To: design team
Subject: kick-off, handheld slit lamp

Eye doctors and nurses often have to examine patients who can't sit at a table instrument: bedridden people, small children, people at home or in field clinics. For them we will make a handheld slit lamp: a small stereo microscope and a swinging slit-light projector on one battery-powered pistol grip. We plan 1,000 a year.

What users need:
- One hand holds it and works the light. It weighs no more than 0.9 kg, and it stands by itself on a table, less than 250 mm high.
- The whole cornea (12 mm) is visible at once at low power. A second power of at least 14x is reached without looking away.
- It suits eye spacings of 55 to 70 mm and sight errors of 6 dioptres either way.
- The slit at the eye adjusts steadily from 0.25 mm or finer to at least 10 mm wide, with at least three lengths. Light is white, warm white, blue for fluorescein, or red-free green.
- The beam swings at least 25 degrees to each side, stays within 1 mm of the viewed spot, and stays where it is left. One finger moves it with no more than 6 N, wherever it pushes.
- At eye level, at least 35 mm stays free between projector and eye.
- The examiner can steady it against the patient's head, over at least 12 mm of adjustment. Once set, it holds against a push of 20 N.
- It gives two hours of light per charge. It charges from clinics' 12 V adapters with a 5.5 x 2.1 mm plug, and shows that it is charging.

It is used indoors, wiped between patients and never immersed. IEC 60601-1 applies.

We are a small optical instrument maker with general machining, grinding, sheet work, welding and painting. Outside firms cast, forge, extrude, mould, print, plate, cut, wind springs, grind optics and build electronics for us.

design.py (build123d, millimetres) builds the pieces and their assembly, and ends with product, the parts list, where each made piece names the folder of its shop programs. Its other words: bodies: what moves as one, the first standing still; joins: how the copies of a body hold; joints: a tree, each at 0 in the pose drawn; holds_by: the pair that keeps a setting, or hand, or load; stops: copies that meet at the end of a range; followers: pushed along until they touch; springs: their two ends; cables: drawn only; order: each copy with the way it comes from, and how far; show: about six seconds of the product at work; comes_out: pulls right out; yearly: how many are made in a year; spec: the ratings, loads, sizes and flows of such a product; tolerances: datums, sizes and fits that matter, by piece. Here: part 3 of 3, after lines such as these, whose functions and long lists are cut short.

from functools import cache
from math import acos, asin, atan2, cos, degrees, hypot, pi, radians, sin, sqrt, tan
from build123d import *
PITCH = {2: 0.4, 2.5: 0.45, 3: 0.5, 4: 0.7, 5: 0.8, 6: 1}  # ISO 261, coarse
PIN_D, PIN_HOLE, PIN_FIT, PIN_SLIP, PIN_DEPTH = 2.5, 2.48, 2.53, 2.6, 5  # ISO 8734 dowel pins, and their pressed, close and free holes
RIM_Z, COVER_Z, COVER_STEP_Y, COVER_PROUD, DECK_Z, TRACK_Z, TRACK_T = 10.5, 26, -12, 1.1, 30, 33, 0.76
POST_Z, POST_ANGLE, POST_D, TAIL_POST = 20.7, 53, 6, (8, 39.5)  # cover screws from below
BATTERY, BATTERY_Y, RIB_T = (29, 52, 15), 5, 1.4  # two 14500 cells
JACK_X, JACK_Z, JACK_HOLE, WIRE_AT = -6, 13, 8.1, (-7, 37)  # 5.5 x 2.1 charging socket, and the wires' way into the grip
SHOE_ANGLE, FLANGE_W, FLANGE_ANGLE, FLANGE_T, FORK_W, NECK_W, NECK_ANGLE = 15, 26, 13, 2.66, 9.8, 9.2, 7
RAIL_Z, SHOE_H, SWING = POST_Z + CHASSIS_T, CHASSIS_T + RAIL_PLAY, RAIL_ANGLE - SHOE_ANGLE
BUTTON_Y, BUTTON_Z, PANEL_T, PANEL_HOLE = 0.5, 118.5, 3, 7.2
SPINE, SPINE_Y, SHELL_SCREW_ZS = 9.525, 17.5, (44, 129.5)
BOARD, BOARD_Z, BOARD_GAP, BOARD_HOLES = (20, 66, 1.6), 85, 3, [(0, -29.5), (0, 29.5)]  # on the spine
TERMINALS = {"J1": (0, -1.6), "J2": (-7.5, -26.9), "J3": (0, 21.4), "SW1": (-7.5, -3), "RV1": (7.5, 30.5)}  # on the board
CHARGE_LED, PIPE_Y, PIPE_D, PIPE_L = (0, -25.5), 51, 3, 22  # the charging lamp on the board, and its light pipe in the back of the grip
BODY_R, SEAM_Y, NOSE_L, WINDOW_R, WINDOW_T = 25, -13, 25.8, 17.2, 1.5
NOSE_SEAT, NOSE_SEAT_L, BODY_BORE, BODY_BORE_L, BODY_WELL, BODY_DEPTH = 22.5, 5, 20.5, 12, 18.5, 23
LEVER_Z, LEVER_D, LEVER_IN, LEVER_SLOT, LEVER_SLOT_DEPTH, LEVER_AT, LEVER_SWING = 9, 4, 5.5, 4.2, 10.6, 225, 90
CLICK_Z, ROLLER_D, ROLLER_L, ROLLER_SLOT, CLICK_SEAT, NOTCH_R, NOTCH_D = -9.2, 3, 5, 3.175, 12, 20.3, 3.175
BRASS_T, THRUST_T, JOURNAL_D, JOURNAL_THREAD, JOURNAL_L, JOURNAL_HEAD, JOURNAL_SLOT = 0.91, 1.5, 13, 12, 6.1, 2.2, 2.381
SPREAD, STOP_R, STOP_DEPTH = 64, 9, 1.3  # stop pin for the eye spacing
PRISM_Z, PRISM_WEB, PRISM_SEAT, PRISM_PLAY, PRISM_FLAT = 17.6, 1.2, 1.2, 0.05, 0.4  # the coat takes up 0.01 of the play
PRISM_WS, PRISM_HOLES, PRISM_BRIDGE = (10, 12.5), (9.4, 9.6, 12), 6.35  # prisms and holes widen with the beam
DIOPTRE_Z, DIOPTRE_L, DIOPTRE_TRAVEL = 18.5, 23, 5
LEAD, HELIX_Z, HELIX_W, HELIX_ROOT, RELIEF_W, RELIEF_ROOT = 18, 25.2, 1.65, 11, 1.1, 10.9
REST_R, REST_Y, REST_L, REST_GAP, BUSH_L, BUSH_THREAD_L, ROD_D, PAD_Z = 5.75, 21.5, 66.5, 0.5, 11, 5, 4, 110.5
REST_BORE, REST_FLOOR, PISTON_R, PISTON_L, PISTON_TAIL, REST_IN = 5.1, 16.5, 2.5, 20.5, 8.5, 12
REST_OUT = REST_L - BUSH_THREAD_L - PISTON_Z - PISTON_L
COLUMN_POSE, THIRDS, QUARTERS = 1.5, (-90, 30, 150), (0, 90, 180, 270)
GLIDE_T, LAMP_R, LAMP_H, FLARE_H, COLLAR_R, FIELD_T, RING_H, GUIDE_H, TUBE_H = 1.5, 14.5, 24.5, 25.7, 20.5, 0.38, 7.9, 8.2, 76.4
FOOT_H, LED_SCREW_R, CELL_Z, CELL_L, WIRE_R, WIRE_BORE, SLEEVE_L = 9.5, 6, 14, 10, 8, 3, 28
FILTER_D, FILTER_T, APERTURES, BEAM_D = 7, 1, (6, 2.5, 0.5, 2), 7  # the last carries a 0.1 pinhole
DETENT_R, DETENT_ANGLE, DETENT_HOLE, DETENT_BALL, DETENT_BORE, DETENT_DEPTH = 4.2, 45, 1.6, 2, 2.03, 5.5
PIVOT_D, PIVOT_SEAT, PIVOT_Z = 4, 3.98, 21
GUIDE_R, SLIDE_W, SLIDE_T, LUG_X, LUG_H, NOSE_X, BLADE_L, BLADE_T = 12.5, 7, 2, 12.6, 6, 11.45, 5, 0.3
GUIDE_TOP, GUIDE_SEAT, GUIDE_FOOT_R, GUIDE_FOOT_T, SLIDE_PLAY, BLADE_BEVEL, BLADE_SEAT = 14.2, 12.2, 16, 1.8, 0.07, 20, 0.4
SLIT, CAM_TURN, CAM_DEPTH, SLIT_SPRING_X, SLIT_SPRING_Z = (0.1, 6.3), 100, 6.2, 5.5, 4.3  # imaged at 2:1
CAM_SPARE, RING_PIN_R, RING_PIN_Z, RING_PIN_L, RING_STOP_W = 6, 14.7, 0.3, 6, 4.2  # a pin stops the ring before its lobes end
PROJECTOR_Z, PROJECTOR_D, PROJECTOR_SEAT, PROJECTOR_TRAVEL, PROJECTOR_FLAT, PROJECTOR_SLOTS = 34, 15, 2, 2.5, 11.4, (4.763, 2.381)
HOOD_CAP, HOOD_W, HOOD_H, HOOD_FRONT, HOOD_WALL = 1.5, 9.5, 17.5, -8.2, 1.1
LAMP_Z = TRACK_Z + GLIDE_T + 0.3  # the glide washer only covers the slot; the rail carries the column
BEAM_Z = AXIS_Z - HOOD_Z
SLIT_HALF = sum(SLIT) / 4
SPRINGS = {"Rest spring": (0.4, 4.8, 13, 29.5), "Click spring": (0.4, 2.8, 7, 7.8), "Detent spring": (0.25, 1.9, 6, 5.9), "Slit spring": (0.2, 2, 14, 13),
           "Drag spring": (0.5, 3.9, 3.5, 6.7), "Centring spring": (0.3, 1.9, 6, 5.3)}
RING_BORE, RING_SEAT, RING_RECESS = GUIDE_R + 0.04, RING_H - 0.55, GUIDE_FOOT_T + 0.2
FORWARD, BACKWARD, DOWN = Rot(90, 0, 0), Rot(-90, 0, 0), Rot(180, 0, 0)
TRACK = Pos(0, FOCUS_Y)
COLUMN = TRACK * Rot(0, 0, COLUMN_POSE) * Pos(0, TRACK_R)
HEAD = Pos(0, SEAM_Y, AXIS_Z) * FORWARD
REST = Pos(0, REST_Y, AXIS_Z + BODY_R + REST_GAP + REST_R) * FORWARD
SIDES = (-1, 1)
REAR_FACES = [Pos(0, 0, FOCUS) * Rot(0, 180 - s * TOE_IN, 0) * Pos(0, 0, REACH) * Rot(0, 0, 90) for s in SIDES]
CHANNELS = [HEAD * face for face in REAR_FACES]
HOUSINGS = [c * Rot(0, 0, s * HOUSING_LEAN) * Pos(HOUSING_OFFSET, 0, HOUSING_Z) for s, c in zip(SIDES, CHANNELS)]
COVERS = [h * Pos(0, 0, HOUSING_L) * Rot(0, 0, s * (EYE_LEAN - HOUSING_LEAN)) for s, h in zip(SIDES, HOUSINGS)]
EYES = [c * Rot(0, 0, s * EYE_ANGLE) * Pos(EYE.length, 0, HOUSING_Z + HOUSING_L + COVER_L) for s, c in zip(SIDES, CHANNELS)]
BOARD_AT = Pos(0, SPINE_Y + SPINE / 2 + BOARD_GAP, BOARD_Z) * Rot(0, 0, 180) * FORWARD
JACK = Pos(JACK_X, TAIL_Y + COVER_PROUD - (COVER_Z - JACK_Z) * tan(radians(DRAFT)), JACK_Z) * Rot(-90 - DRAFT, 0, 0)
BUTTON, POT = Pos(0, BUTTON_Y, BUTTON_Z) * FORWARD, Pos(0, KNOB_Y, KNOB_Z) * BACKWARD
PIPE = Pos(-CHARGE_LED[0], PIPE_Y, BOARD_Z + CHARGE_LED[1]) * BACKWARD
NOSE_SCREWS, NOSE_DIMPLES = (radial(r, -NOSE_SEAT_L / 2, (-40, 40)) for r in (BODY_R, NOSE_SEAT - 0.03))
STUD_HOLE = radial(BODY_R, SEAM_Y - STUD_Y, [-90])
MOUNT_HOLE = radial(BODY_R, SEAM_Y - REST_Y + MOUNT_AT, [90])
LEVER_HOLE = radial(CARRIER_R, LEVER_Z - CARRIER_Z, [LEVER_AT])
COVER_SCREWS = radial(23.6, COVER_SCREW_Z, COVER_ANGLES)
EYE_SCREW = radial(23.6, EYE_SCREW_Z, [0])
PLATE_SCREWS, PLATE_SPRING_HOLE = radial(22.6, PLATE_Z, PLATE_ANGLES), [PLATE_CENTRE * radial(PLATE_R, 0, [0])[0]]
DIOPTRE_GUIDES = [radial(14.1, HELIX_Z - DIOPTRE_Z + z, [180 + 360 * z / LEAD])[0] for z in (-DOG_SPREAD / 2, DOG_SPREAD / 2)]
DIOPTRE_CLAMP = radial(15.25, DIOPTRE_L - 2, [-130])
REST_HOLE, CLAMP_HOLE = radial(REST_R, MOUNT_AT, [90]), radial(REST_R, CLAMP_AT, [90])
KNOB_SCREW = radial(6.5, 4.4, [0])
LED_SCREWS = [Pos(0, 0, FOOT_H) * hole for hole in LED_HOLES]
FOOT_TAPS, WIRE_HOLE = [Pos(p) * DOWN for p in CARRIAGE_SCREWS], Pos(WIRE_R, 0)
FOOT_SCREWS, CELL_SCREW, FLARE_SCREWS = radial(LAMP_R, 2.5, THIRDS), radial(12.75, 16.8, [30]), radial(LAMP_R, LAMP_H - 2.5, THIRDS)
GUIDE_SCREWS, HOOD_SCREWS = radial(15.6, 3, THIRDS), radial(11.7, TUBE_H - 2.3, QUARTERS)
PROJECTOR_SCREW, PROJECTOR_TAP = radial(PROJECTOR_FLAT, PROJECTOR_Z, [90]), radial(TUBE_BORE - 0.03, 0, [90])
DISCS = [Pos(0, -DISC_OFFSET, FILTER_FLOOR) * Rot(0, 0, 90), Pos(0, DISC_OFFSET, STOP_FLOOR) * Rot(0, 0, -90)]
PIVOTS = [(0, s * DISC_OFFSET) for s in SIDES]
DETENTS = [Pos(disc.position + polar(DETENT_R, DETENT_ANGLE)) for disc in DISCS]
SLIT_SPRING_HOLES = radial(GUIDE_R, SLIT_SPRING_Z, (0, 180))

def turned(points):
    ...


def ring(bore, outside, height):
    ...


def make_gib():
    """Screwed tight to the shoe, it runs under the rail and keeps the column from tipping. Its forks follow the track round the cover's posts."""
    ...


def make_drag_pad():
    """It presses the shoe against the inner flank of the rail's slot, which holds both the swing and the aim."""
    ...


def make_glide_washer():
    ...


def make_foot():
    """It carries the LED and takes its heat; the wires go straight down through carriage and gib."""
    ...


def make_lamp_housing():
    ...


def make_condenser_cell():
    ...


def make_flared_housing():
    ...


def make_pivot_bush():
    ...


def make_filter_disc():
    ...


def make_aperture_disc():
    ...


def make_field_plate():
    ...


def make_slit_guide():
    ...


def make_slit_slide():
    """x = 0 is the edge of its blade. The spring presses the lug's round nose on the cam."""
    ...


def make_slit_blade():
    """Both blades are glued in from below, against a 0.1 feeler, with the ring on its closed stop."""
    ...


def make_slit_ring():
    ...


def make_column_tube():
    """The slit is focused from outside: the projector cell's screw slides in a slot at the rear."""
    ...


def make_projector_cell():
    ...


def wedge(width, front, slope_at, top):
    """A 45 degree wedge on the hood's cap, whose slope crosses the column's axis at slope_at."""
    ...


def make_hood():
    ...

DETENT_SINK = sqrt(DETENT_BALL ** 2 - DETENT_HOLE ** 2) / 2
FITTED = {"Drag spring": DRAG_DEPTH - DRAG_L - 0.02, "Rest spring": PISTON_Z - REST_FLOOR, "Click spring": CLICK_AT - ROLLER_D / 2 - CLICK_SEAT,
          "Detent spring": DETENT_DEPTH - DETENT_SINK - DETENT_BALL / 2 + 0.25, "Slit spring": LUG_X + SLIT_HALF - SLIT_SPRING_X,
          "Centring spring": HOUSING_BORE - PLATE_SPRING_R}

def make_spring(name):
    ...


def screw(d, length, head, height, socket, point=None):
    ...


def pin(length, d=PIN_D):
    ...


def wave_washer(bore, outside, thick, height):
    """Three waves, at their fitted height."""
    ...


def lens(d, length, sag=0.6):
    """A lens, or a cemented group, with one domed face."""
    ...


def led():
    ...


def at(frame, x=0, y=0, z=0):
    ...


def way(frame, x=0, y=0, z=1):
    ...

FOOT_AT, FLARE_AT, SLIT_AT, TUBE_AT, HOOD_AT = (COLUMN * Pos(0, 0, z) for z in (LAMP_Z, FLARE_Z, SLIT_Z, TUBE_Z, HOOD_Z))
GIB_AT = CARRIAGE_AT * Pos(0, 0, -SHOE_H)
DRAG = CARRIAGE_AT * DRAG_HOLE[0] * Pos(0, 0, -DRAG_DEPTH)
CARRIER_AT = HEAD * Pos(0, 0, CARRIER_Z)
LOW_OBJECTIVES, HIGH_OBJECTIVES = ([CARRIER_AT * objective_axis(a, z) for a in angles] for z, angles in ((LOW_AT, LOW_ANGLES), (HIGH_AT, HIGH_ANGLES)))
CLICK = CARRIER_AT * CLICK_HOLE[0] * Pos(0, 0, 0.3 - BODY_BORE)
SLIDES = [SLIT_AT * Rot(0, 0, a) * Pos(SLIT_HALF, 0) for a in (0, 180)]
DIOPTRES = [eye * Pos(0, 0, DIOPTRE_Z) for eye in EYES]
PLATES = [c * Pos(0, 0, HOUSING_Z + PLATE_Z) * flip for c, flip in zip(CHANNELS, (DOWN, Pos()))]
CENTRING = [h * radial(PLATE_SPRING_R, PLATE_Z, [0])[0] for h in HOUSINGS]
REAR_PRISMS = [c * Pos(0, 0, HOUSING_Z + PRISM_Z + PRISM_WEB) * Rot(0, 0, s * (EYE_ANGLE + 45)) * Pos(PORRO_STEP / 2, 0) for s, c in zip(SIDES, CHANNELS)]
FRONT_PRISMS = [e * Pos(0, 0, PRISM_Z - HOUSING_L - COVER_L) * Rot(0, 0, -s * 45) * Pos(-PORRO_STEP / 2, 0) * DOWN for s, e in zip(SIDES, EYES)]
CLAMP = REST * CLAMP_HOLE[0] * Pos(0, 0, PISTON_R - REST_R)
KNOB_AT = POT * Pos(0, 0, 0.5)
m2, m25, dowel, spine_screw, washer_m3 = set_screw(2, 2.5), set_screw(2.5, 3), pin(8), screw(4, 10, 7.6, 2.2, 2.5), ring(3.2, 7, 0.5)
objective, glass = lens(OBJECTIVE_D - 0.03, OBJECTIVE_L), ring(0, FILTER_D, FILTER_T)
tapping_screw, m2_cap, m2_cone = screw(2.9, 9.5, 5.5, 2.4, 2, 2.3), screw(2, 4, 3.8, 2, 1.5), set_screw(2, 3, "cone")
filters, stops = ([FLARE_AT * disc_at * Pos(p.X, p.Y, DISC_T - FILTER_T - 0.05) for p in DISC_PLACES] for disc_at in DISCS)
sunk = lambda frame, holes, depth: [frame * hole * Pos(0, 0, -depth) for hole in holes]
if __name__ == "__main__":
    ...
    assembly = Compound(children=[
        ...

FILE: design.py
        DRAG * make_spring("Drag spring"),  # Drag spring-1
        DRAG * Pos(0, 0, FITTED["Drag spring"]) * make_drag_pad(),  # Drag pad-1
        GIB_AT * make_gib(),  # Gib-1
        *[place * screw(3, 25, 5.5, 3, 2.5) for place in sunk(GIB_AT, FOOT_TAPS, -FLANGE_T)],  # Carriage screw
        COLUMN * Pos(0, 0, TRACK_Z) * make_glide_washer(),  # Glide washer-1
        FOOT_AT * make_foot(),  # Foot-1
        FOOT_AT * WIRE_HOLE * Pos(0, 0, FOOT_H - SLEEVE_L) * ring(2, WIRE_BORE + 0.1, SLEEVE_L),  # Wire sleeve-1
        FOOT_AT * Pos(0, 0, FOOT_H) * led(),  # LED-1
        *[FOOT_AT * hole * Pos(0, 0, 1.6) * m2_cap for hole in LED_SCREWS],  # LED screw
        FOOT_AT * make_lamp_housing(),  # Lamp housing-1

        *[place * m25 for place in sunk(FOOT_AT, FOOT_SCREWS, 1) + sunk(FOOT_AT, CELL_SCREW, 0.25) + sunk(FOOT_AT, FLARE_SCREWS, 0)],  # Housing screw
        FOOT_AT * Pos(0, 0, CELL_Z) * make_condenser_cell(),  # Condenser cell-1
        *[FOOT_AT * place * lens(16, 1.5, 3) for place in (Pos(0, 0, CELL_Z), Pos(0, 0, CELL_Z + CELL_L) * DOWN)],  # Condenser lens
        FLARE_AT * make_flared_housing(),  # Flared housing-1
        *[FLARE_AT * Pos(x, y, PIVOT_Z) * make_pivot_bush() for x, y in PIVOTS],  # Pivot bush
        *[FLARE_AT * d * Pos(0, 0, -DETENT_DEPTH) * make_spring("Detent spring") for d in DETENTS],  # Detent spring
        *[FLARE_AT * d * Pos(0, 0, -DETENT_SINK) * Sphere(DETENT_BALL / 2) for d in DETENTS],  # Detent ball
        FLARE_AT * DISCS[0] * make_filter_disc(),  # Filter disc-1
        filters[1] * glass,  # Blue filter-1
        filters[2] * glass,  # Green filter-1
        filters[3] * glass,  # Warm filter-1
        FLARE_AT * DISCS[1] * make_aperture_disc(),  # Aperture disc-1
        stops[3] * turned([(1, 0), (FILTER_D / 2, 0), (FILTER_D / 2, FILTER_T), (0.05, FILTER_T)]),  # Pinhole-1
        FLARE_AT * Pos(0, 0, FLARE_H) * make_field_plate(),  # Field plate-1
        SLIT_AT * make_slit_guide(),  # Slit guide-1
        *[SLIT_AT * Pos(x, y, GUIDE_SEAT) * screw(2, 20, 3.8, 2, 1.5) for x, y in PIVOTS],  # Pivot screw
        *[s * make_slit_slide() for s in SLIDES],  # Slit slide
        *[s * Pos(0, 0, BLADE_SEAT - BLADE_T) * make_slit_blade() for s in SLIDES],  # Slit blade
        *[place * make_spring("Slit spring") for place in sunk(SLIT_AT, SLIT_SPRING_HOLES, GUIDE_R - SLIT_SPRING_X)],  # Slit spring
        SLIT_AT * make_slit_ring(),  # Slit ring-1
        SLIT_AT * Pos(0, RING_PIN_R, RING_PIN_Z) * pin(RING_PIN_L),  # Ring pin-1
        SLIT_AT * Pos(0, 0, RING_SEAT) * wave_washer(25.3, 27.8, 0.2, GUIDE_H - RING_SEAT),  # Wave washer-1
        TUBE_AT * make_column_tube(),  # Column tube-1
        *[place * m25 for place in sunk(TUBE_AT, GUIDE_SCREWS, 1.35)],  # Tube screw
        TUBE_AT * Pos(0, 0, PROJECTOR_Z) * make_projector_cell(),  # Projector cell-1
        TUBE_AT * Pos(0, 0, PROJECTOR_Z + PROJECTOR_SEAT) * lens(PROJECTOR_D - 0.05, 8),  # Projection lens-1
        TUBE_AT * PROJECTOR_SCREW[0] * m2_cap,  # Projector screw-1
        HOOD_AT * make_hood(),  # Hood-1
        *[place * m2 for place in sunk(TUBE_AT, HOOD_SCREWS, 0.02)],  # Hood screw
        HOOD_AT * wedge(HOOD_W - 2 * HOOD_WALL - 0.3, HOOD_FRONT + 1, BEAM_Z, BEAM_Z + 6.2),  # Beam prism-1
    ])

ALU, BRASS, STAINLESS = "aluminium 6061-T6", "brass C360", "stainless steel 303"
WHITE, BLACK, GLOSS, SATIN, MATT = "#ecebe8 plastic", "#202022 plastic", "#0e0e10 paint", "aluminium", "black anodised"
MADE = {
    "Base": ("ABS", WHITE), "Bottom cover": ("ABS", BLACK), "Track plate": ("stainless steel 304", "stainless steel"),
    "Driver board": ("FR4", "green plastic"), "Front shell": ("ABS", WHITE), "Rear shell": ("ABS", WHITE), "Finger pad": ("rubber NBR", "black rubber"),
    "Chassis": (ALU, MATT), "Spine": (ALU, SATIN), "Knob": (ALU, MATT), "Block": (ALU, "#ecebe8 paint"), "Stud": (STAINLESS, "stainless steel"),
    "Body": (ALU, GLOSS), "Nose": (ALU, GLOSS), "Spindle": (STAINLESS, "stainless steel"), "Carrier": (ALU, MATT), "Lever": (BRASS, "chrome"),
    "Brass washer": ("brass C260", "brass"), "Thrust washer": ("acetal (POM)", BLACK), "Journal": (BRASS, "brass"),
    "Prism housing": (ALU, GLOSS), "Prism plate": (ALU, MATT), "Prism cover": (ALU, GLOSS),
    "Eyepiece tube": (ALU, MATT), "Dioptre ring": (ALU, GLOSS),
    "Rest tube": (ALU, SATIN), "Rest bush": (ALU, SATIN), "Piston": (BRASS, "brass"),
    "Rest rod": (STAINLESS, "chrome"),
    "Forehead pad": ("rubber NBR", "black rubber"), "Mount screw": (BRASS, "chrome"), "Clamp screw": (BRASS, "chrome"),
    "Carriage": (ALU, "black paint"), "Gib": (ALU, "black paint"), "Drag pad": ("acetal (POM)", BLACK), "Projector cell": (ALU, MATT),
    "Glide washer": ("acetal (POM)", "#dfe2ea plastic"), "Foot": (ALU, SATIN), "Lamp housing": (ALU, SATIN),
    "Condenser cell": (ALU, MATT), "Flared housing": (ALU, SATIN), "Pivot bush": (BRASS, "brass"), "Filter disc": (ALU, MATT),
    "Aperture disc": (ALU, MATT), "Field plate": ("stainless steel 304", "stainless steel"), "Slit guide": (ALU, MATT),
    "Slit slide": (BRASS, "brass"), "Slit blade": ("stainless spring steel 301", "stainless steel"), "Slit ring": (ALU, SATIN),
    "Column tube": (ALU, SATIN), "Hood": ("ABS", BLACK), "Left prism plate": (ALU, MATT), **{name: ("spring steel", "steel") for name in SPRINGS},
}
STANDARD = {
    "TAPPING 2.9x9.5": ["Cover screw", "Chassis screw"], "TAPPING 2.9x19": ["Shell screw"], "ISO7380 M4x10": ["Spine screw"],
    "ISO7380 M3x6": ["Spindle screw"], "ISO4762 M2x4": ["LED screw", "Projector screw"], "ISO4762 M2x8": ["Board screw"], "ISO4762 M2x20": ["Pivot screw"],
    "ISO4762 M3x25": ["Carriage screw"], "JACK 5.5x2.1": ["Charging socket"], "ISO7089 M3": ["Spindle washer", "Rest washer"], "BALL 2": ["Detent ball"],
    "ORING 13x1.5": ["Journal O-ring"], "ORING 17.6x1": ["Eyepiece O-ring"],
}
SET_SCREWS = {"ISO4026 M2x2.5": ["Eyepiece screw", "Lens screw", "Hood screw"], "ISO4026 M2.5x3": ["Knob screw", "Housing screw", "Tube screw"], "ISO4026 M3x6": ["Stud screw"]}
GLASS = {
    "Window": ("coated glass window 34.4 x 1.5", "#30344a glass"), "Low objective": ("achromat lens 10 mm, f 51.2, for 1x", "clear"),
    "High objective": ("achromat lens 10 mm, f 48.4, for 1.6x", "clear"), "Rear prism": ("round-ended Porro prism 10 mm", "clear"),
    "Front prism": ("round-ended Porro prism 12.5 mm", "clear"), "Condenser lens": ("plano-convex condenser lens 16 mm, f 19.6", "clear"),
    "Blue filter": ("cobalt blue glass filter 7 x 1", "blue glass"), "Green filter": ("red-free glass filter 7 x 1", "green glass"),
    "Warm filter": ("colour conversion glass filter 7 x 1", "amber glass"),
    "Beam prism": ("right-angle prism 14.5 mm, aluminised on its slope", "#2a2428 glass"),
    "Projection lens": ("achromat lens 15 mm, f 31.3", "clear"),
}
SWITCH, POTENTIOMETER = "momentary push button switch M7, 1 A 24 V", "potentiometer 9 mm, 10 kOhm, 6 mm shaft"


def thread(d, pitch, start, end, male=True, frame=Pos()):
    return {"male": male, "d": d, "pitch": pitch, "from": at(frame, z=start), "to": at(frame, z=end)}


UNITS = {
    "Battery": {"bought": "lithium-ion battery pack 7.4 V 750 mAh, 2 x 14500, with protection board and thermistor", "finish": "blue plastic", "grams": 42},
    "Cell barrier": {"bought": "self-adhesive insulating sheet 26 x 50 x 0.5", "material": "PC V0", "finish": BLACK},
    "Foam pad": {"bought": "self-adhesive foam pad 16 x 16 x 4.5", "material": "foam", "finish": "black foam"},
    "Socket nut": {"bought": "panel nut M8x1", "material": "brass", "finish": "nickel", "threads": [thread(8, 1, 0, 2, False)]},
    "Panel nut": {"bought": "panel nut M7x0.75", "material": "brass", "finish": "nickel", "threads": [thread(7, 0.75, 0, 2, False)]},
    "Light switch": {"bought": SWITCH, "finish": BLACK, "grams": 2, "threads": [thread(7, 0.75, 0, -6.5)]},
    "Button": {"bought": SWITCH, "finish": GLOSS, "grams": 0.4},
    "Potentiometer": {"bought": POTENTIOMETER, "finish": "green plastic", "grams": 4, "threads": [thread(7, 0.75, 0, 5.2)]},
    "Potentiometer shaft": {"bought": POTENTIOMETER, "finish": SATIN, "grams": 1},
    **{name: {"bought": f"hardened dowel pin ISO 8734, {PIN_D} x {length}", "material": "bearing steel 100Cr6", "finish": "steel"}
       for name, length in (("Stop pin", 8), ("Rest pin", 8), ("Ring pin", RING_PIN_L))},
    **{name: {"bought": f"{point} point set screw {standard} M{d}x{length}", "material": "stainless steel 304", "finish": "stainless steel",
              "threads": [thread(d, PITCH[d], 0, -length)]}
       for name, point, standard, d, length in (("Nose screw", "cone", "ISO 4027", 2, 3), ("Prism cover screw", "cone", "ISO 4027", 2, 3),
                                                ("Collimating screw", "cone", "ISO 4027", 2, 4), ("Guide screw", "dog", "ISO 4028", 2.5, 3))},
    "Click roller": {"bought": "hardened roller DIN 5402, 3 x 5", "material": "bearing steel 100Cr6", "finish": "steel"},
    "Wave washer": {"bought": "wave spring washer 25.3 x 27.8 x 0.2, free height 1.7, 3 N as fitted", "material": "stainless spring steel 301",
                    "finish": "stainless steel"},
    "Light pipe": {"bought": f"panel light pipe {PIPE_D} x {PIPE_L}, with a head", "material": "PC", "finish": "clear"},
    "Board spacer": {"bought": "nylon spacer 2.2 x 4 x 3", "material": "PA6", "finish": WHITE},
    "Wire sleeve": {"bought": f"rubber sleeve 2 x 3.1, {SLEEVE_L} long", "material": "rubber", "finish": "black rubber"},
    "Eyepiece lens": {"bought": "10x eyepiece lens group in its barrel, 15 mm field stop", "material": "glass", "finish": "clear",
                      "grams": 12},
    "Pinhole": {"bought": "mounted pinhole 0.1 mm, 7 x 1", "material": "stainless steel 304", "finish": "blackened steel"},
    "LED": {"bought": "white LED 3.1 V 2 W on a 16 mm aluminium-core board", "material": "aluminium", "finish": "white plastic",
            "grams": 1},  # it lies on thermal paste, which is left out
}
THREADS = {  # between made pieces
    "Journal": [thread(JOURNAL_THREAD, 0.75, -1.5, -6)], "Stud": [thread(5, 0.8, 1.3, 6.4)],
    "Body": [*[thread(JOURNAL_THREAD, 0.75, 0, -7.5, False, face) for face in REAR_FACES],
             thread(5, 0.8, 0, BODY_WELL - BODY_R, False, STUD_HOLE[0]), thread(3, 0.5, 0, -6.5, False, MOUNT_HOLE[0])],
    "Lever": [thread(LEVER_D, 0.7, 1.5, -LEVER_IN)], "Carrier": [thread(LEVER_D, 0.7, 0, -LEVER_IN - 1.1, False, LEVER_HOLE[0])],
    "Rest tube": [thread(8, 0.75, REST_L, REST_L - 6.2, False), thread(3, 0.5, 0, -3.2, False, CLAMP_HOLE[0])],
    "Rest bush": [thread(8, 0.75, -1.5, -BUSH_THREAD_L)], "Rest rod": [thread(3, 0.5, -1.1, -5)], "Piston": [thread(3, 0.5, PISTON_L, PISTON_L - 6, False)],
    "Mount screw": [thread(3, 0.5, -10, -17)], "Clamp screw": [thread(3, 0.5, 0, 3)],
}


def copies(name, *numbers):
    return [f"{name}-{n}" for n in numbers]


def one(*names):
    return [f"{name}-1" for name in names]


def hinge(name, on, moves, frame, low, high, **more):
    return {"name": name, "type": "hinge", "on": on, "moves": moves, "at": at(frame), "axis": way(frame), "range": [low, high], **more}


def slide(name, on, moves, frame, low, high, **more):
    return {**hinge(name, on, moves, frame, low, high, **more), "type": "slide"}


def spring(copy, frame, start, end):
    return {"copy": copy, "from": [start, at(frame)], "to": [end, at(frame, z=FITTED[copy[:-2]])]}


def put(names, frame=Pos(), travel=30):
    """These copies come down the frame's z."""
    return {"put": [names] if isinstance(names, str) else names, "from": way(frame), "travel": travel}


def screw_in(name, frame, holes, first=1, travel=10):
    return [put(f"{name}-{k}", frame * hole, travel) for k, hole in enumerate(holes, first)]


def channel_steps(n):
    """The plate's cement sets only after the finished channel has been collimated, with the eyepieces well apart to clear the key."""
    c, cover, ring_at = CHANNELS[n - 1], COVERS[n - 1], DIOPTRES[n - 1]
    return [
        {"group": f"Cup-{n}", "steps": [{"put": [f"Prism housing-{n}"]}, *screw_in("Collimating screw", HOUSINGS[n - 1], PLATE_SCREWS, 2 * n - 1)]},
        *[put(f"{name}-{n}", c, 45) for name in ("Stop pin", "Brass washer", "Thrust washer", "@Cup", "Journal O-ring", "Journal")],
        {"group": f"prisms {n}", "steps": [
            {"put": [PRISM_PLATES[n - 1]]}, put(f"Rear prism-{n}", c), put(f"Front prism-{n}", c * DOWN), put(f"Centring spring-{n}", CENTRING[n - 1])]},
        put(f"@prisms {n}", c, 40), put(f"Prism cover-{n}", c), *screw_in("Prism cover screw", cover, COVER_SCREWS, 2 * n - 1),
        put(f"Eyepiece tube-{n}", c), *screw_in("Eyepiece screw", cover, EYE_SCREW, n),
        put(f"Eyepiece O-ring-{n}", c), put(f"Dioptre ring-{n}", c), *screw_in("Guide screw", ring_at, DIOPTRE_GUIDES, 2 * n - 1),
        put(f"Eyepiece lens-{n}", c), *screw_in("Lens screw", ring_at, DIOPTRE_CLAMP, n)]


def lead(colour, points, on_column=0):
    """A wire that runs smoothly through its points; the first so many of them swing with the column."""
    points = [Vector(*p) for p in points]
    ways = [(b - a).normalized() + (c - b).normalized() for a, b, c in zip(points, points[1:], points[2:])]
    ways = [points[1] - points[0], *ways, points[-1] - points[-2]]
    return {"d": 0.9, "finish": f"{colour} rubber",
            "through": [["column" if k < on_column else "frame", list(p), list(w.normalized())] for k, (p, w) in enumerate(zip(points, ways))]}


def to_pad(name, k, side=1):
    """The last stretch of a wire, onto the board's top or, with side -1, its underside."""
    x, y = TERMINALS[name]
    return [at(BOARD_AT, x, y - 3.6 * k, BOARD[2] * (side > 0) + z * side) for z in (2.5, 0)]


def to_plug(name, x):
    return [at(BOARD_AT, TERMINALS[name][0] + x, TERMINALS[name][1] + y, BOARD[2] + z) for y, z in ((-9, 10), (-2, 10), (0, 6))]

def up_the_grip(x, y):
    """Through the deck, and past the lower screw post."""
    x, y = WIRE_AT[0] + x, WIRE_AT[1] + y
    return [(x, y, 26), (x, y, DECK_Z + 2), (x - 2, y, SHELL_SCREW_ZS[0])]


def battery_lead(k):
    return [(-k, BATTERY_Y + BATTERY[1] / 2, 12), (-k, 34, 16), *up_the_grip(2, -1.2 * k), *to_plug("J1", 2 - 2 * k)]


def socket_lead(k):
    return [at(JACK, 5 * k - 2.5, 0.6, -12), *up_the_grip(1.2 * k - 1, 2), (-3, 36, 52 + 2 * k), *to_pad("J2", k)]


def switch_lead(k):
    return [*(at(BUTTON, 4 * k - 2, y, -10) for y in (-0.6, -3)), (7.5, 12 + 2 * k, 108), (7.5, 16 + 2 * k, 90), *to_pad("SW1", k, -1)]


def pot_lead(k):
    return [at(POT, 2.5 * (k - 1), 0.6, -PANEL_T - 8), (-7.5, 27 + k, 136), (-7.5, 29 + k, 122), *to_pad("RV1", k)]


def led_lead(s):
    """Down through foot, carriage and gib, in a slack loop on the floor, and back beside the chassis."""
    slack = [(x, y, 4.6 + 0.5 * s) for x, y in ((-4, -58), (-17, -57), (-20, -50), (-11, -45), (2, -42), (2, -33))]
    beside = [(-13.3, y, 23 + 0.6 * s) for y in (-24, 0, 25)]
    return [*(at(FOOT_AT, x, s * y, z) for x, y, z in LED_WAY), *slack, *beside, *up_the_grip(-2, 0.6 * s - 1.5), (-5, 38 + 0.6 * s, 70), *to_plug("J3", -s)]


LED_WAY = [(4.5, 2.5, FOOT_H + 1.6), (WIRE_R - 1, 0.8, FOOT_H + 2.4), *[(WIRE_R, 0.5, z) for z in (FOOT_H + 0.6, 0, POST_Z - LAMP_Z - 6)]]
# The plugs on J1 and J3, the sleeves on the solder tags and the ties round chassis and spine are left out
LEADS = [
    *[lead(colour, battery_lead(k)) for k, colour in enumerate(("red", "white", "black"))], lead("red", socket_lead(0)), lead("black", socket_lead(1)),
    lead("yellow", switch_lead(0)), lead("yellow", switch_lead(1)), lead("grey", pot_lead(0)), lead("white", pot_lead(1)), lead("blue", pot_lead(2)),
    lead("black", led_lead(-1), len(LED_WAY)), lead("red", led_lead(1), len(LED_WAY)),
]
HANDS, PRISM_PLATES = ("right", "left"), one("Prism plate", "Left prism plate")
DIOPTRE_TURN = 360 * DIOPTRE_TRAVEL / LEAD
SLIDE_AXES = [s * Rot(0, 90, 0) for s in SLIDES]
BALL_AXES = [FLARE_AT * d for d in DETENTS]

product = {
    "name": "Handheld slit lamp",
    "yearly": 1000,
    "pieces": {
        **{name: {"folder": name.lower().replace(" ", "_"), "material": material, "finish": finish, "threads": THREADS.get(name, [])}
           for name, (material, finish) in MADE.items()},
        **{name: {"bought": size} for size, names in STANDARD.items() for name in names},
        **{name: {"bought": size, "finish": "stainless steel"} for size, names in SET_SCREWS.items() for name in names},
        **{name: {"bought": kind, "material": "glass", "finish": finish} for name, (kind, finish) in GLASS.items()},
        **UNITS,
    },
    "bodies": {
        "frame": ["Base-1"],
        "column": [*one("Carriage", "Gib", "Drag spring", "Glide washer", "Foot", "Wire sleeve", "LED", "Lamp housing", "Condenser cell", "Flared housing",
                        "Field plate", "Slit guide", "Wave washer", "Column tube", "Projector cell", "Projection lens", "Projector screw", "Hood", "Beam prism"),
                   *[c for name in ("Carriage screw", "LED screw", "Condenser lens", "Pivot bush", "Pivot screw", "Detent spring", "Slit spring")
                     for c in copies(name, 1, 2)],
                   *copies("Housing screw", *range(1, 8)), *copies("Tube screw", 1, 2, 3), *copies("Hood screw", 1, 2, 3, 4)],
        "drag pad": one("Drag pad"),
        "slit ring": one("Slit ring", "Ring pin"),
        "filter disc": one("Filter disc", "Blue filter", "Green filter", "Warm filter"),
        "aperture disc": one("Aperture disc", "Pinhole"),
        **{f"slide {n}": [f"Slit slide-{n}", f"Slit blade-{n}"] for n in (1, 2)},
        **{f"detent {n}": [f"Detent ball-{n}"] for n in (1, 2)},
        "carrier": [*one("Carrier", "Lever", "Click spring"), *copies("Low objective", 1, 2), *copies("High objective", 1, 2)],
        "click": one("Click roller"),
        **{f"{hand} housing": [*[f"{name}-{n}" for name in ("Prism housing", "Rear prism", "Front prism", "Prism cover", "Eyepiece tube", "Eyepiece screw")],
                               PRISM_PLATES[n - 1], f"Centring spring-{n}", f"Eyepiece O-ring-{n}", *copies("Collimating screw", 2 * n - 1, 2 * n),
                               *copies("Prism cover screw", 2 * n - 1, 2 * n)] for n, hand in enumerate(HANDS, 1)},
        **{f"{hand} eyepiece": [f"Dioptre ring-{n}", f"Eyepiece lens-{n}", f"Lens screw-{n}", *copies("Guide screw", 2 * n - 1, 2 * n)]
           for n, hand in enumerate(HANDS, 1)},
        "rod": one("Piston", "Rest rod", "Forehead pad"),
        "clamp screw": one("Clamp screw"),
        "button": one("Button"),
        "knob": one("Knob", "Knob screw", "Potentiometer shaft"),
    },
    "joins": [
        *[[f"{a}-1", f"{b}-1", "glue"] for a, b in (  # adhesive film
            ("Track plate", "Base"), ("Cell barrier", "Battery"), ("Foam pad", "Cell barrier"))],
        *[[f"{a}-1", f"{b}-1", "glue"] for a, b in (
            ("Finger pad", "Front shell"), ("Window", "Nose"), ("Forehead pad", "Rest rod"), ("Beam prism", "Hood"), ("Blue filter", "Filter disc"),
            ("Green filter", "Filter disc"), ("Warm filter", "Filter disc"), ("Pinhole", "Aperture disc"), ("Projection lens", "Projector cell"))],
        *[[a, b, "glue"] for n, plate in enumerate(PRISM_PLATES, 1) for a, b in (
            (plate, f"Prism housing-{n}"), (f"Rear prism-{n}", plate), (f"Front prism-{n}", plate), (f"Slit blade-{n}", f"Slit slide-{n}"))],
        *[[f"{a}-{n}", f"{b}-1", how] for n in (1, 2) for a, b, how in (
            ("Low objective", "Carrier", "glue"), ("High objective", "Carrier", "glue"), ("Condenser lens", "Condenser cell", "glue"),
            ("Stop pin", "Body", "press"), ("Rest pin", "Body", "press"))],
        # These are threads with thread lock (a dry patch on the spine screws, which are close to ABS)
        *[[f"{a}-1", f"{b}-1", "glue"] for a, b in (
            ("Stud", "Body"), ("Lever", "Carrier"), ("Spindle screw", "Spindle"), ("Rest rod", "Piston"), ("Rest bush", "Rest tube"))],
        *[[f"{a}-{n}", f"{b}-1", "glue"] for n in (1, 2) for a, b in (("Journal", "Body"), ("Spine screw", "Spine"))],
        # Retaining compound fills the play of each spigot, once its set screw holds the index mark up
        *[[f"Eyepiece tube-{n}", f"Prism cover-{n}", "glue"] for n in (1, 2)],
        # Thread lock: the guide screws are backed off the floor of their helix
        *[[screw_name, f"Dioptre ring-{n}", "glue"] for n in (1, 2) for screw_name in copies("Guide screw", 2 * n - 1, 2 * n)],
        ["Light pipe-1", "Rear shell-1", "glue"],  # clear epoxy, with its head on the seat
        ["Ring pin-1", "Slit ring-1", "press"], ["Wire sleeve-1", "Foot-1", "press"], ["Spindle-1", "Body-1", "press"],
    ],
    "joints": [
        hinge("swing", "frame", "column", TRACK, -SWING - COLUMN_POSE, SWING - COLUMN_POSE, holds_by=["Drag pad-1", "Chassis-1"]),
        slide("drag", "column", "drag pad", DRAG, -0.2, 0),
        hinge("slit", "column", "slit ring", SLIT_AT, -CAM_TURN / 2, CAM_TURN / 2, holds_by=["Wave washer-1", "Slit ring-1"]),
        *[slide(f"blade {n}", "column", f"slide {n}", axis, SLIT[0] / 2 - SLIT_HALF, SLIT[1] / 2 - SLIT_HALF) for n, axis in enumerate(SLIDE_AXES, 1)],
        *[{"name": name, "type": "hinge", "on": "column", "moves": f"{name} disc", "at": at(FLARE_AT * place), "axis": [0, 0, 1],
           "holds_by": [f"Detent ball-{n}", f"{name.title()} disc-1"]} for n, (name, place) in enumerate(zip(("filter", "aperture"), DISCS), 1)],
        *[slide(f"detent {n}", "column", f"detent {n}", axis, -0.5, 0) for n, axis in enumerate(BALL_AXES, 1)],
        hinge("power", "frame", "carrier", HEAD, 0, LEVER_SWING, holds_by=["Click roller-1", "Body-1"]),
        slide("click", "carrier", "click", CLICK, -0.6, 0),
        *[hinge(f"{hand} spacing", "frame", f"{hand} housing", c, *sorted((0, s * SPREAD)), holds_by=[f"Journal O-ring-{n}", f"Prism housing-{n}"])
          for n, (hand, s, c) in enumerate(zip(HANDS, SIDES, CHANNELS), 1)],
        *[{**hinge(f"{hand} dioptre", f"{hand} housing", f"{hand} eyepiece", eye, -DIOPTRE_TURN, DIOPTRE_TURN), "type": "screw", "pitch": LEAD,
           "holds_by": [f"Eyepiece O-ring-{n}", f"Eyepiece lens-{n}"]} for n, (hand, eye) in enumerate(zip(HANDS, EYES), 1)],
        {**hinge("clamp", "frame", "clamp screw", CLAMP, 0, 7 * 360), "type": "screw", "pitch": PITCH[3], "comes_out": True},
        slide("rest", "frame", "rod", REST, -REST_IN, REST_OUT, after={"clamp": 360}, holds_by=["Clamp screw-1", "Piston-1"]),
        slide("button", "frame", "button", BUTTON, -0.8, 0),
        hinge("brightness", "frame", "knob", POT, -150, 150, holds_by=["Potentiometer-1", "Potentiometer shaft-1"]),
    ],
    "stops": [
        *[{"joint": "swing", "at": s * SWING - COLUMN_POSE, "between": ["Carriage-1", "Chassis-1"]} for s in SIDES],
        *[{"joint": "slit", "at": s * CAM_TURN / 2, "between": ["Ring pin-1", "Slit guide-1"]} for s in SIDES],
        *[{"joint": "power", "at": angle, "between": ["Lever-1", "Nose-1"]} for angle in (0, LEVER_SWING)],
        *[{"joint": f"{hand} spacing", "at": angle, "between": [f"Prism housing-{n}", f"Stop pin-{n}"]}
          for n, (hand, s) in enumerate(zip(HANDS, SIDES), 1) for angle in (0, s * SPREAD)],
        *[{"joint": f"{hand} dioptre", "at": s * DIOPTRE_TURN, "between": [f"Guide screw-{k}", f"Eyepiece tube-{n}"]}
          for n, hand in enumerate(HANDS, 1) for k, s in enumerate(SIDES, 2 * n - 1)],
        {"joint": "rest", "at": -REST_IN, "between": ["Piston-1", "Rest tube-1"]},
        {"joint": "rest", "at": REST_OUT, "between": ["Piston-1", "Rest bush-1"]},
    ],
    "followers": [
        *[{"joint": f"blade {n}", "between": [f"Slit slide-{n}", "Slit ring-1"], "toward": 1} for n in (1, 2)],
        {"joint": "detent 1", "between": ["Detent ball-1", "Filter disc-1"], "toward": 1},
        {"joint": "detent 2", "between": ["Detent ball-2", "Aperture disc-1"], "toward": 1},
        {"joint": "click", "between": ["Click roller-1", "Body-1"], "toward": 1},
        {"joint": "drag", "between": ["Drag pad-1", "Chassis-1"], "toward": 1},
    ],
    "springs": [
        spring("Rest spring-1", REST * Pos(0, 0, REST_FLOOR), "frame", "rod"),
        spring("Drag spring-1", DRAG, "column", "drag pad"),
        *[spring(f"Centring spring-{n}", CENTRING[n - 1], f"{hand} housing", f"{hand} housing") for n, hand in enumerate(HANDS, 1)],
        spring("Click spring-1", CLICK * Pos(0, 0, CLICK_SEAT), "carrier", "click"),
        *[spring(f"Detent spring-{n}", axis * Pos(0, 0, -DETENT_DEPTH), "column", f"detent {n}") for n, axis in enumerate(BALL_AXES, 1)],
        *[spring(f"Slit spring-{n}", SLIT_AT * hole * Pos(0, 0, SLIT_SPRING_X - GUIDE_R), "column", f"slide {n}") for n, hole in enumerate(SLIT_SPRING_HOLES, 1)],
    ],
    "cables": LEADS,
    "order": [
        {"group": "column", "steps": [
            {"put": one("Foot")}, put("Wire sleeve-1", DOWN, 15), put("LED-1"), put(copies("LED screw", 1, 2)),
            put("Lamp housing-1"), *screw_in("Housing screw", FOOT_AT, FOOT_SCREWS),
            {"group": "condenser", "steps": [{"put": one("Condenser cell")}, put("Condenser lens-1", DOWN), put("Condenser lens-2")]},
            put("@condenser"), *screw_in("Housing screw", FOOT_AT, CELL_SCREW, 4), put("Flared housing-1"), *screw_in("Housing screw", FOOT_AT, FLARE_SCREWS, 5),
            *[put(copies(name, 1, 2)) for name in ("Pivot bush", "Detent spring", "Detent ball")],
            put("Filter disc-1"), put(one("Blue filter", "Green filter", "Warm filter")), put("Aperture disc-1"), put("Pinhole-1"), put("Field plate-1"),
            {"group": "slit", "steps": [
                {"put": one("Slit guide")}, *[put(f"{name}-{n}", axis) for n, axis in enumerate(SLIDE_AXES, 1) for name in ("Slit spring", "Slit slide")],
                {"group": "ring", "steps": [{"put": one("Slit ring")}, put("Ring pin-1", DOWN)]}, put("@ring"), put(copies("Slit blade", 1, 2), DOWN)]},
            put("@slit"), put(copies("Pivot screw", 1, 2)), put("Wave washer-1"),
            {"group": "projector", "steps": [
                {"put": one("Column tube")}, {"group": "cell", "steps": [{"put": one("Projector cell")}, put("Projection lens-1")]},
                put("@cell", DOWN, 50), *screw_in("Projector screw", TUBE_AT, PROJECTOR_SCREW)]},
            put("@projector"), *screw_in("Tube screw", TUBE_AT, GUIDE_SCREWS),
            put("Hood-1"), *screw_in("Hood screw", TUBE_AT, HOOD_SCREWS), put("Beam prism-1", COLUMN * FORWARD)]},
        {"group": "microscope", "steps": [
            {"put": one("Body")}, put("Stud-1", DOWN), put(copies("Rest pin", 1, 2)), put("Spindle-1", HEAD, 40),
            {"group": "turret", "steps": [
                {"put": one("Carrier")},
                *[put(f"Low objective-{n}", place * DOWN) for n, place in enumerate(LOW_OBJECTIVES, 1)],
                put("Click spring-1", CLICK), put("Click roller-1", CLICK)]},
            put("@turret", HEAD, 40), put("Spindle washer-1", HEAD), put("Spindle screw-1", HEAD), put("Nose-1", HEAD, 40),
            *screw_in("Lever", CARRIER_AT, LEVER_HOLE), *screw_in("Nose screw", HEAD, NOSE_SCREWS), *channel_steps(1), *channel_steps(2),
            *[put(f"High objective-{n}", place, 20) for n, place in enumerate(HIGH_OBJECTIVES, 1)], put("Window-1", HEAD)]},
        {"group": "rest", "steps": [
            {"put": one("Rest tube")}, {"group": "plunger", "steps": [{"put": one("Piston")}, put("Rest rod-1", REST)]},
            *[put(name, REST, 70) for name in ("Rest spring-1", "@plunger", "Rest bush-1", "Forehead pad-1")], put("Clamp screw-1")]},
        {"group": "front half", "steps": [
            {"put": one("Front shell")}, put("Finger pad-1", BUTTON, 40), put(one("Light switch", "Button"), BUTTON), put("Panel nut-1", POT, 40)]},
        {"group": "rear half", "steps": [
            {"put": one("Rear shell")}, put(one("Potentiometer", "Potentiometer shaft"), BUTTON), put("Panel nut-2", POT), put("Knob-1", POT),
            *screw_in("Knob screw", KNOB_AT, KNOB_SCREW), put("Light pipe-1", PIPE)]},
        {"group": "bottom", "steps": [
            {"put": one("Bottom cover")}, put("Charging socket-1", JACK), {"put": one("Socket nut"), "path": [way(JACK, z=-11.3), [0, 0, 30]]},
            put("Battery-1"), put("Cell barrier-1"), put("Foam pad-1")]},
        {"group": "chassis", "steps": [
            {"put": one("Chassis")}, put("Spine-1"), put("Spine screw-1", DOWN),
            {"group": "carriage", "steps": [{"put": one("Carriage")}, put("Drag spring-1", DRAG), put("Drag pad-1", DRAG)]}, put("@carriage")]},
        {"put": one("Base")}, put("Track plate-1"), put("@chassis", DOWN, 150), put(copies("Chassis screw", 1, 2), DOWN),
        put(copies("Board spacer", 1, 2), POT), put("Driver board-1", POT), put(copies("Board screw", 1, 2), POT),
        {"put": ["@front half"], "path": [[0, 0, 5.5], [0, -40, 0]]}, put("Block-1"), put("Spine screw-2"),
        # The LED's wires are threaded through carriage, gib and deck, and only then get their plug
        put("Glide washer-1"), put("@column"), put("Gib-1", DOWN), put(copies("Carriage screw", 1, 2), DOWN, 40),
        # The aim is set while the lower spine screw can be reached; then the battery's plug and the socket's wires go up through the deck
        put("@microscope", travel=50), put("Stud screw-1", BUTTON, 15), put("@bottom", DOWN), put(copies("Cover screw", 1, 2, 3), DOWN),
        # The board still lies open from behind: J2 and RV1 are soldered, J3 and J1 plugged in, and the grip is closed
        put("@rear half", POT, 40), put(copies("Shell screw", 1, 2), POT, 50),
        put("Rest washer-1"), put("@rest"), put("Mount screw-1"),
    ],
    "show": [
        {"move": {"right spacing": -35, "left spacing": 35, "right dioptre": 70, "left dioptre": -70, "clamp": 360}, "seconds": 1},
        {"move": {"rest": -6, "button": -0.8}, "seconds": 0.6},
        {"light": True, "move": {"swing": 30, "slit": -45, "brightness": 100}, "seconds": 1.3},
        {"move": {"swing": -33, "slit": 45}, "seconds": 1.8},
        {"move": {"power": LEVER_SWING, "filter": 90, "aperture": 90}, "seconds": 1},
        {"move": {"swing": 0}, "seconds": 0.8},
    ],
    "tolerances": {  # the prisms' ground sides, and the flanks of their seats
        **{name: {"features": [{"at": [0, s * width / 2, 1], "place": 0.032} for s in SIDES]} for name, width in zip(("Rear prism", "Front prism"), PRISM_WS)},
        **{plate[:-2]: {"features": [{"at": at(frame.inverse() * prism, 0, s * (width + PRISM_PLAY) / 2, PRISM_SEAT / 2), "place": 0.015}
                                     for prism, width in zip(prisms, PRISM_WS) for s in SIDES]}
           for plate, frame, *prisms in zip(PRISM_PLATES, PLATES, REAR_PRISMS, FRONT_PRISMS)}},
    "spec": {"size": [None, None, 225], "grams": 900, "volts": 7.4, "watts": 3, "run_hours": 2,
             "work": [{"drive": "slit", "by": "finger", "out": "blade 1", "travel": 2.95}],  # for a slit of 0.2 to 12 at the eye
             "loads": [{"on": "Forehead pad-1", "newtons": 20, "way": [0, 1, 0]}]},
}
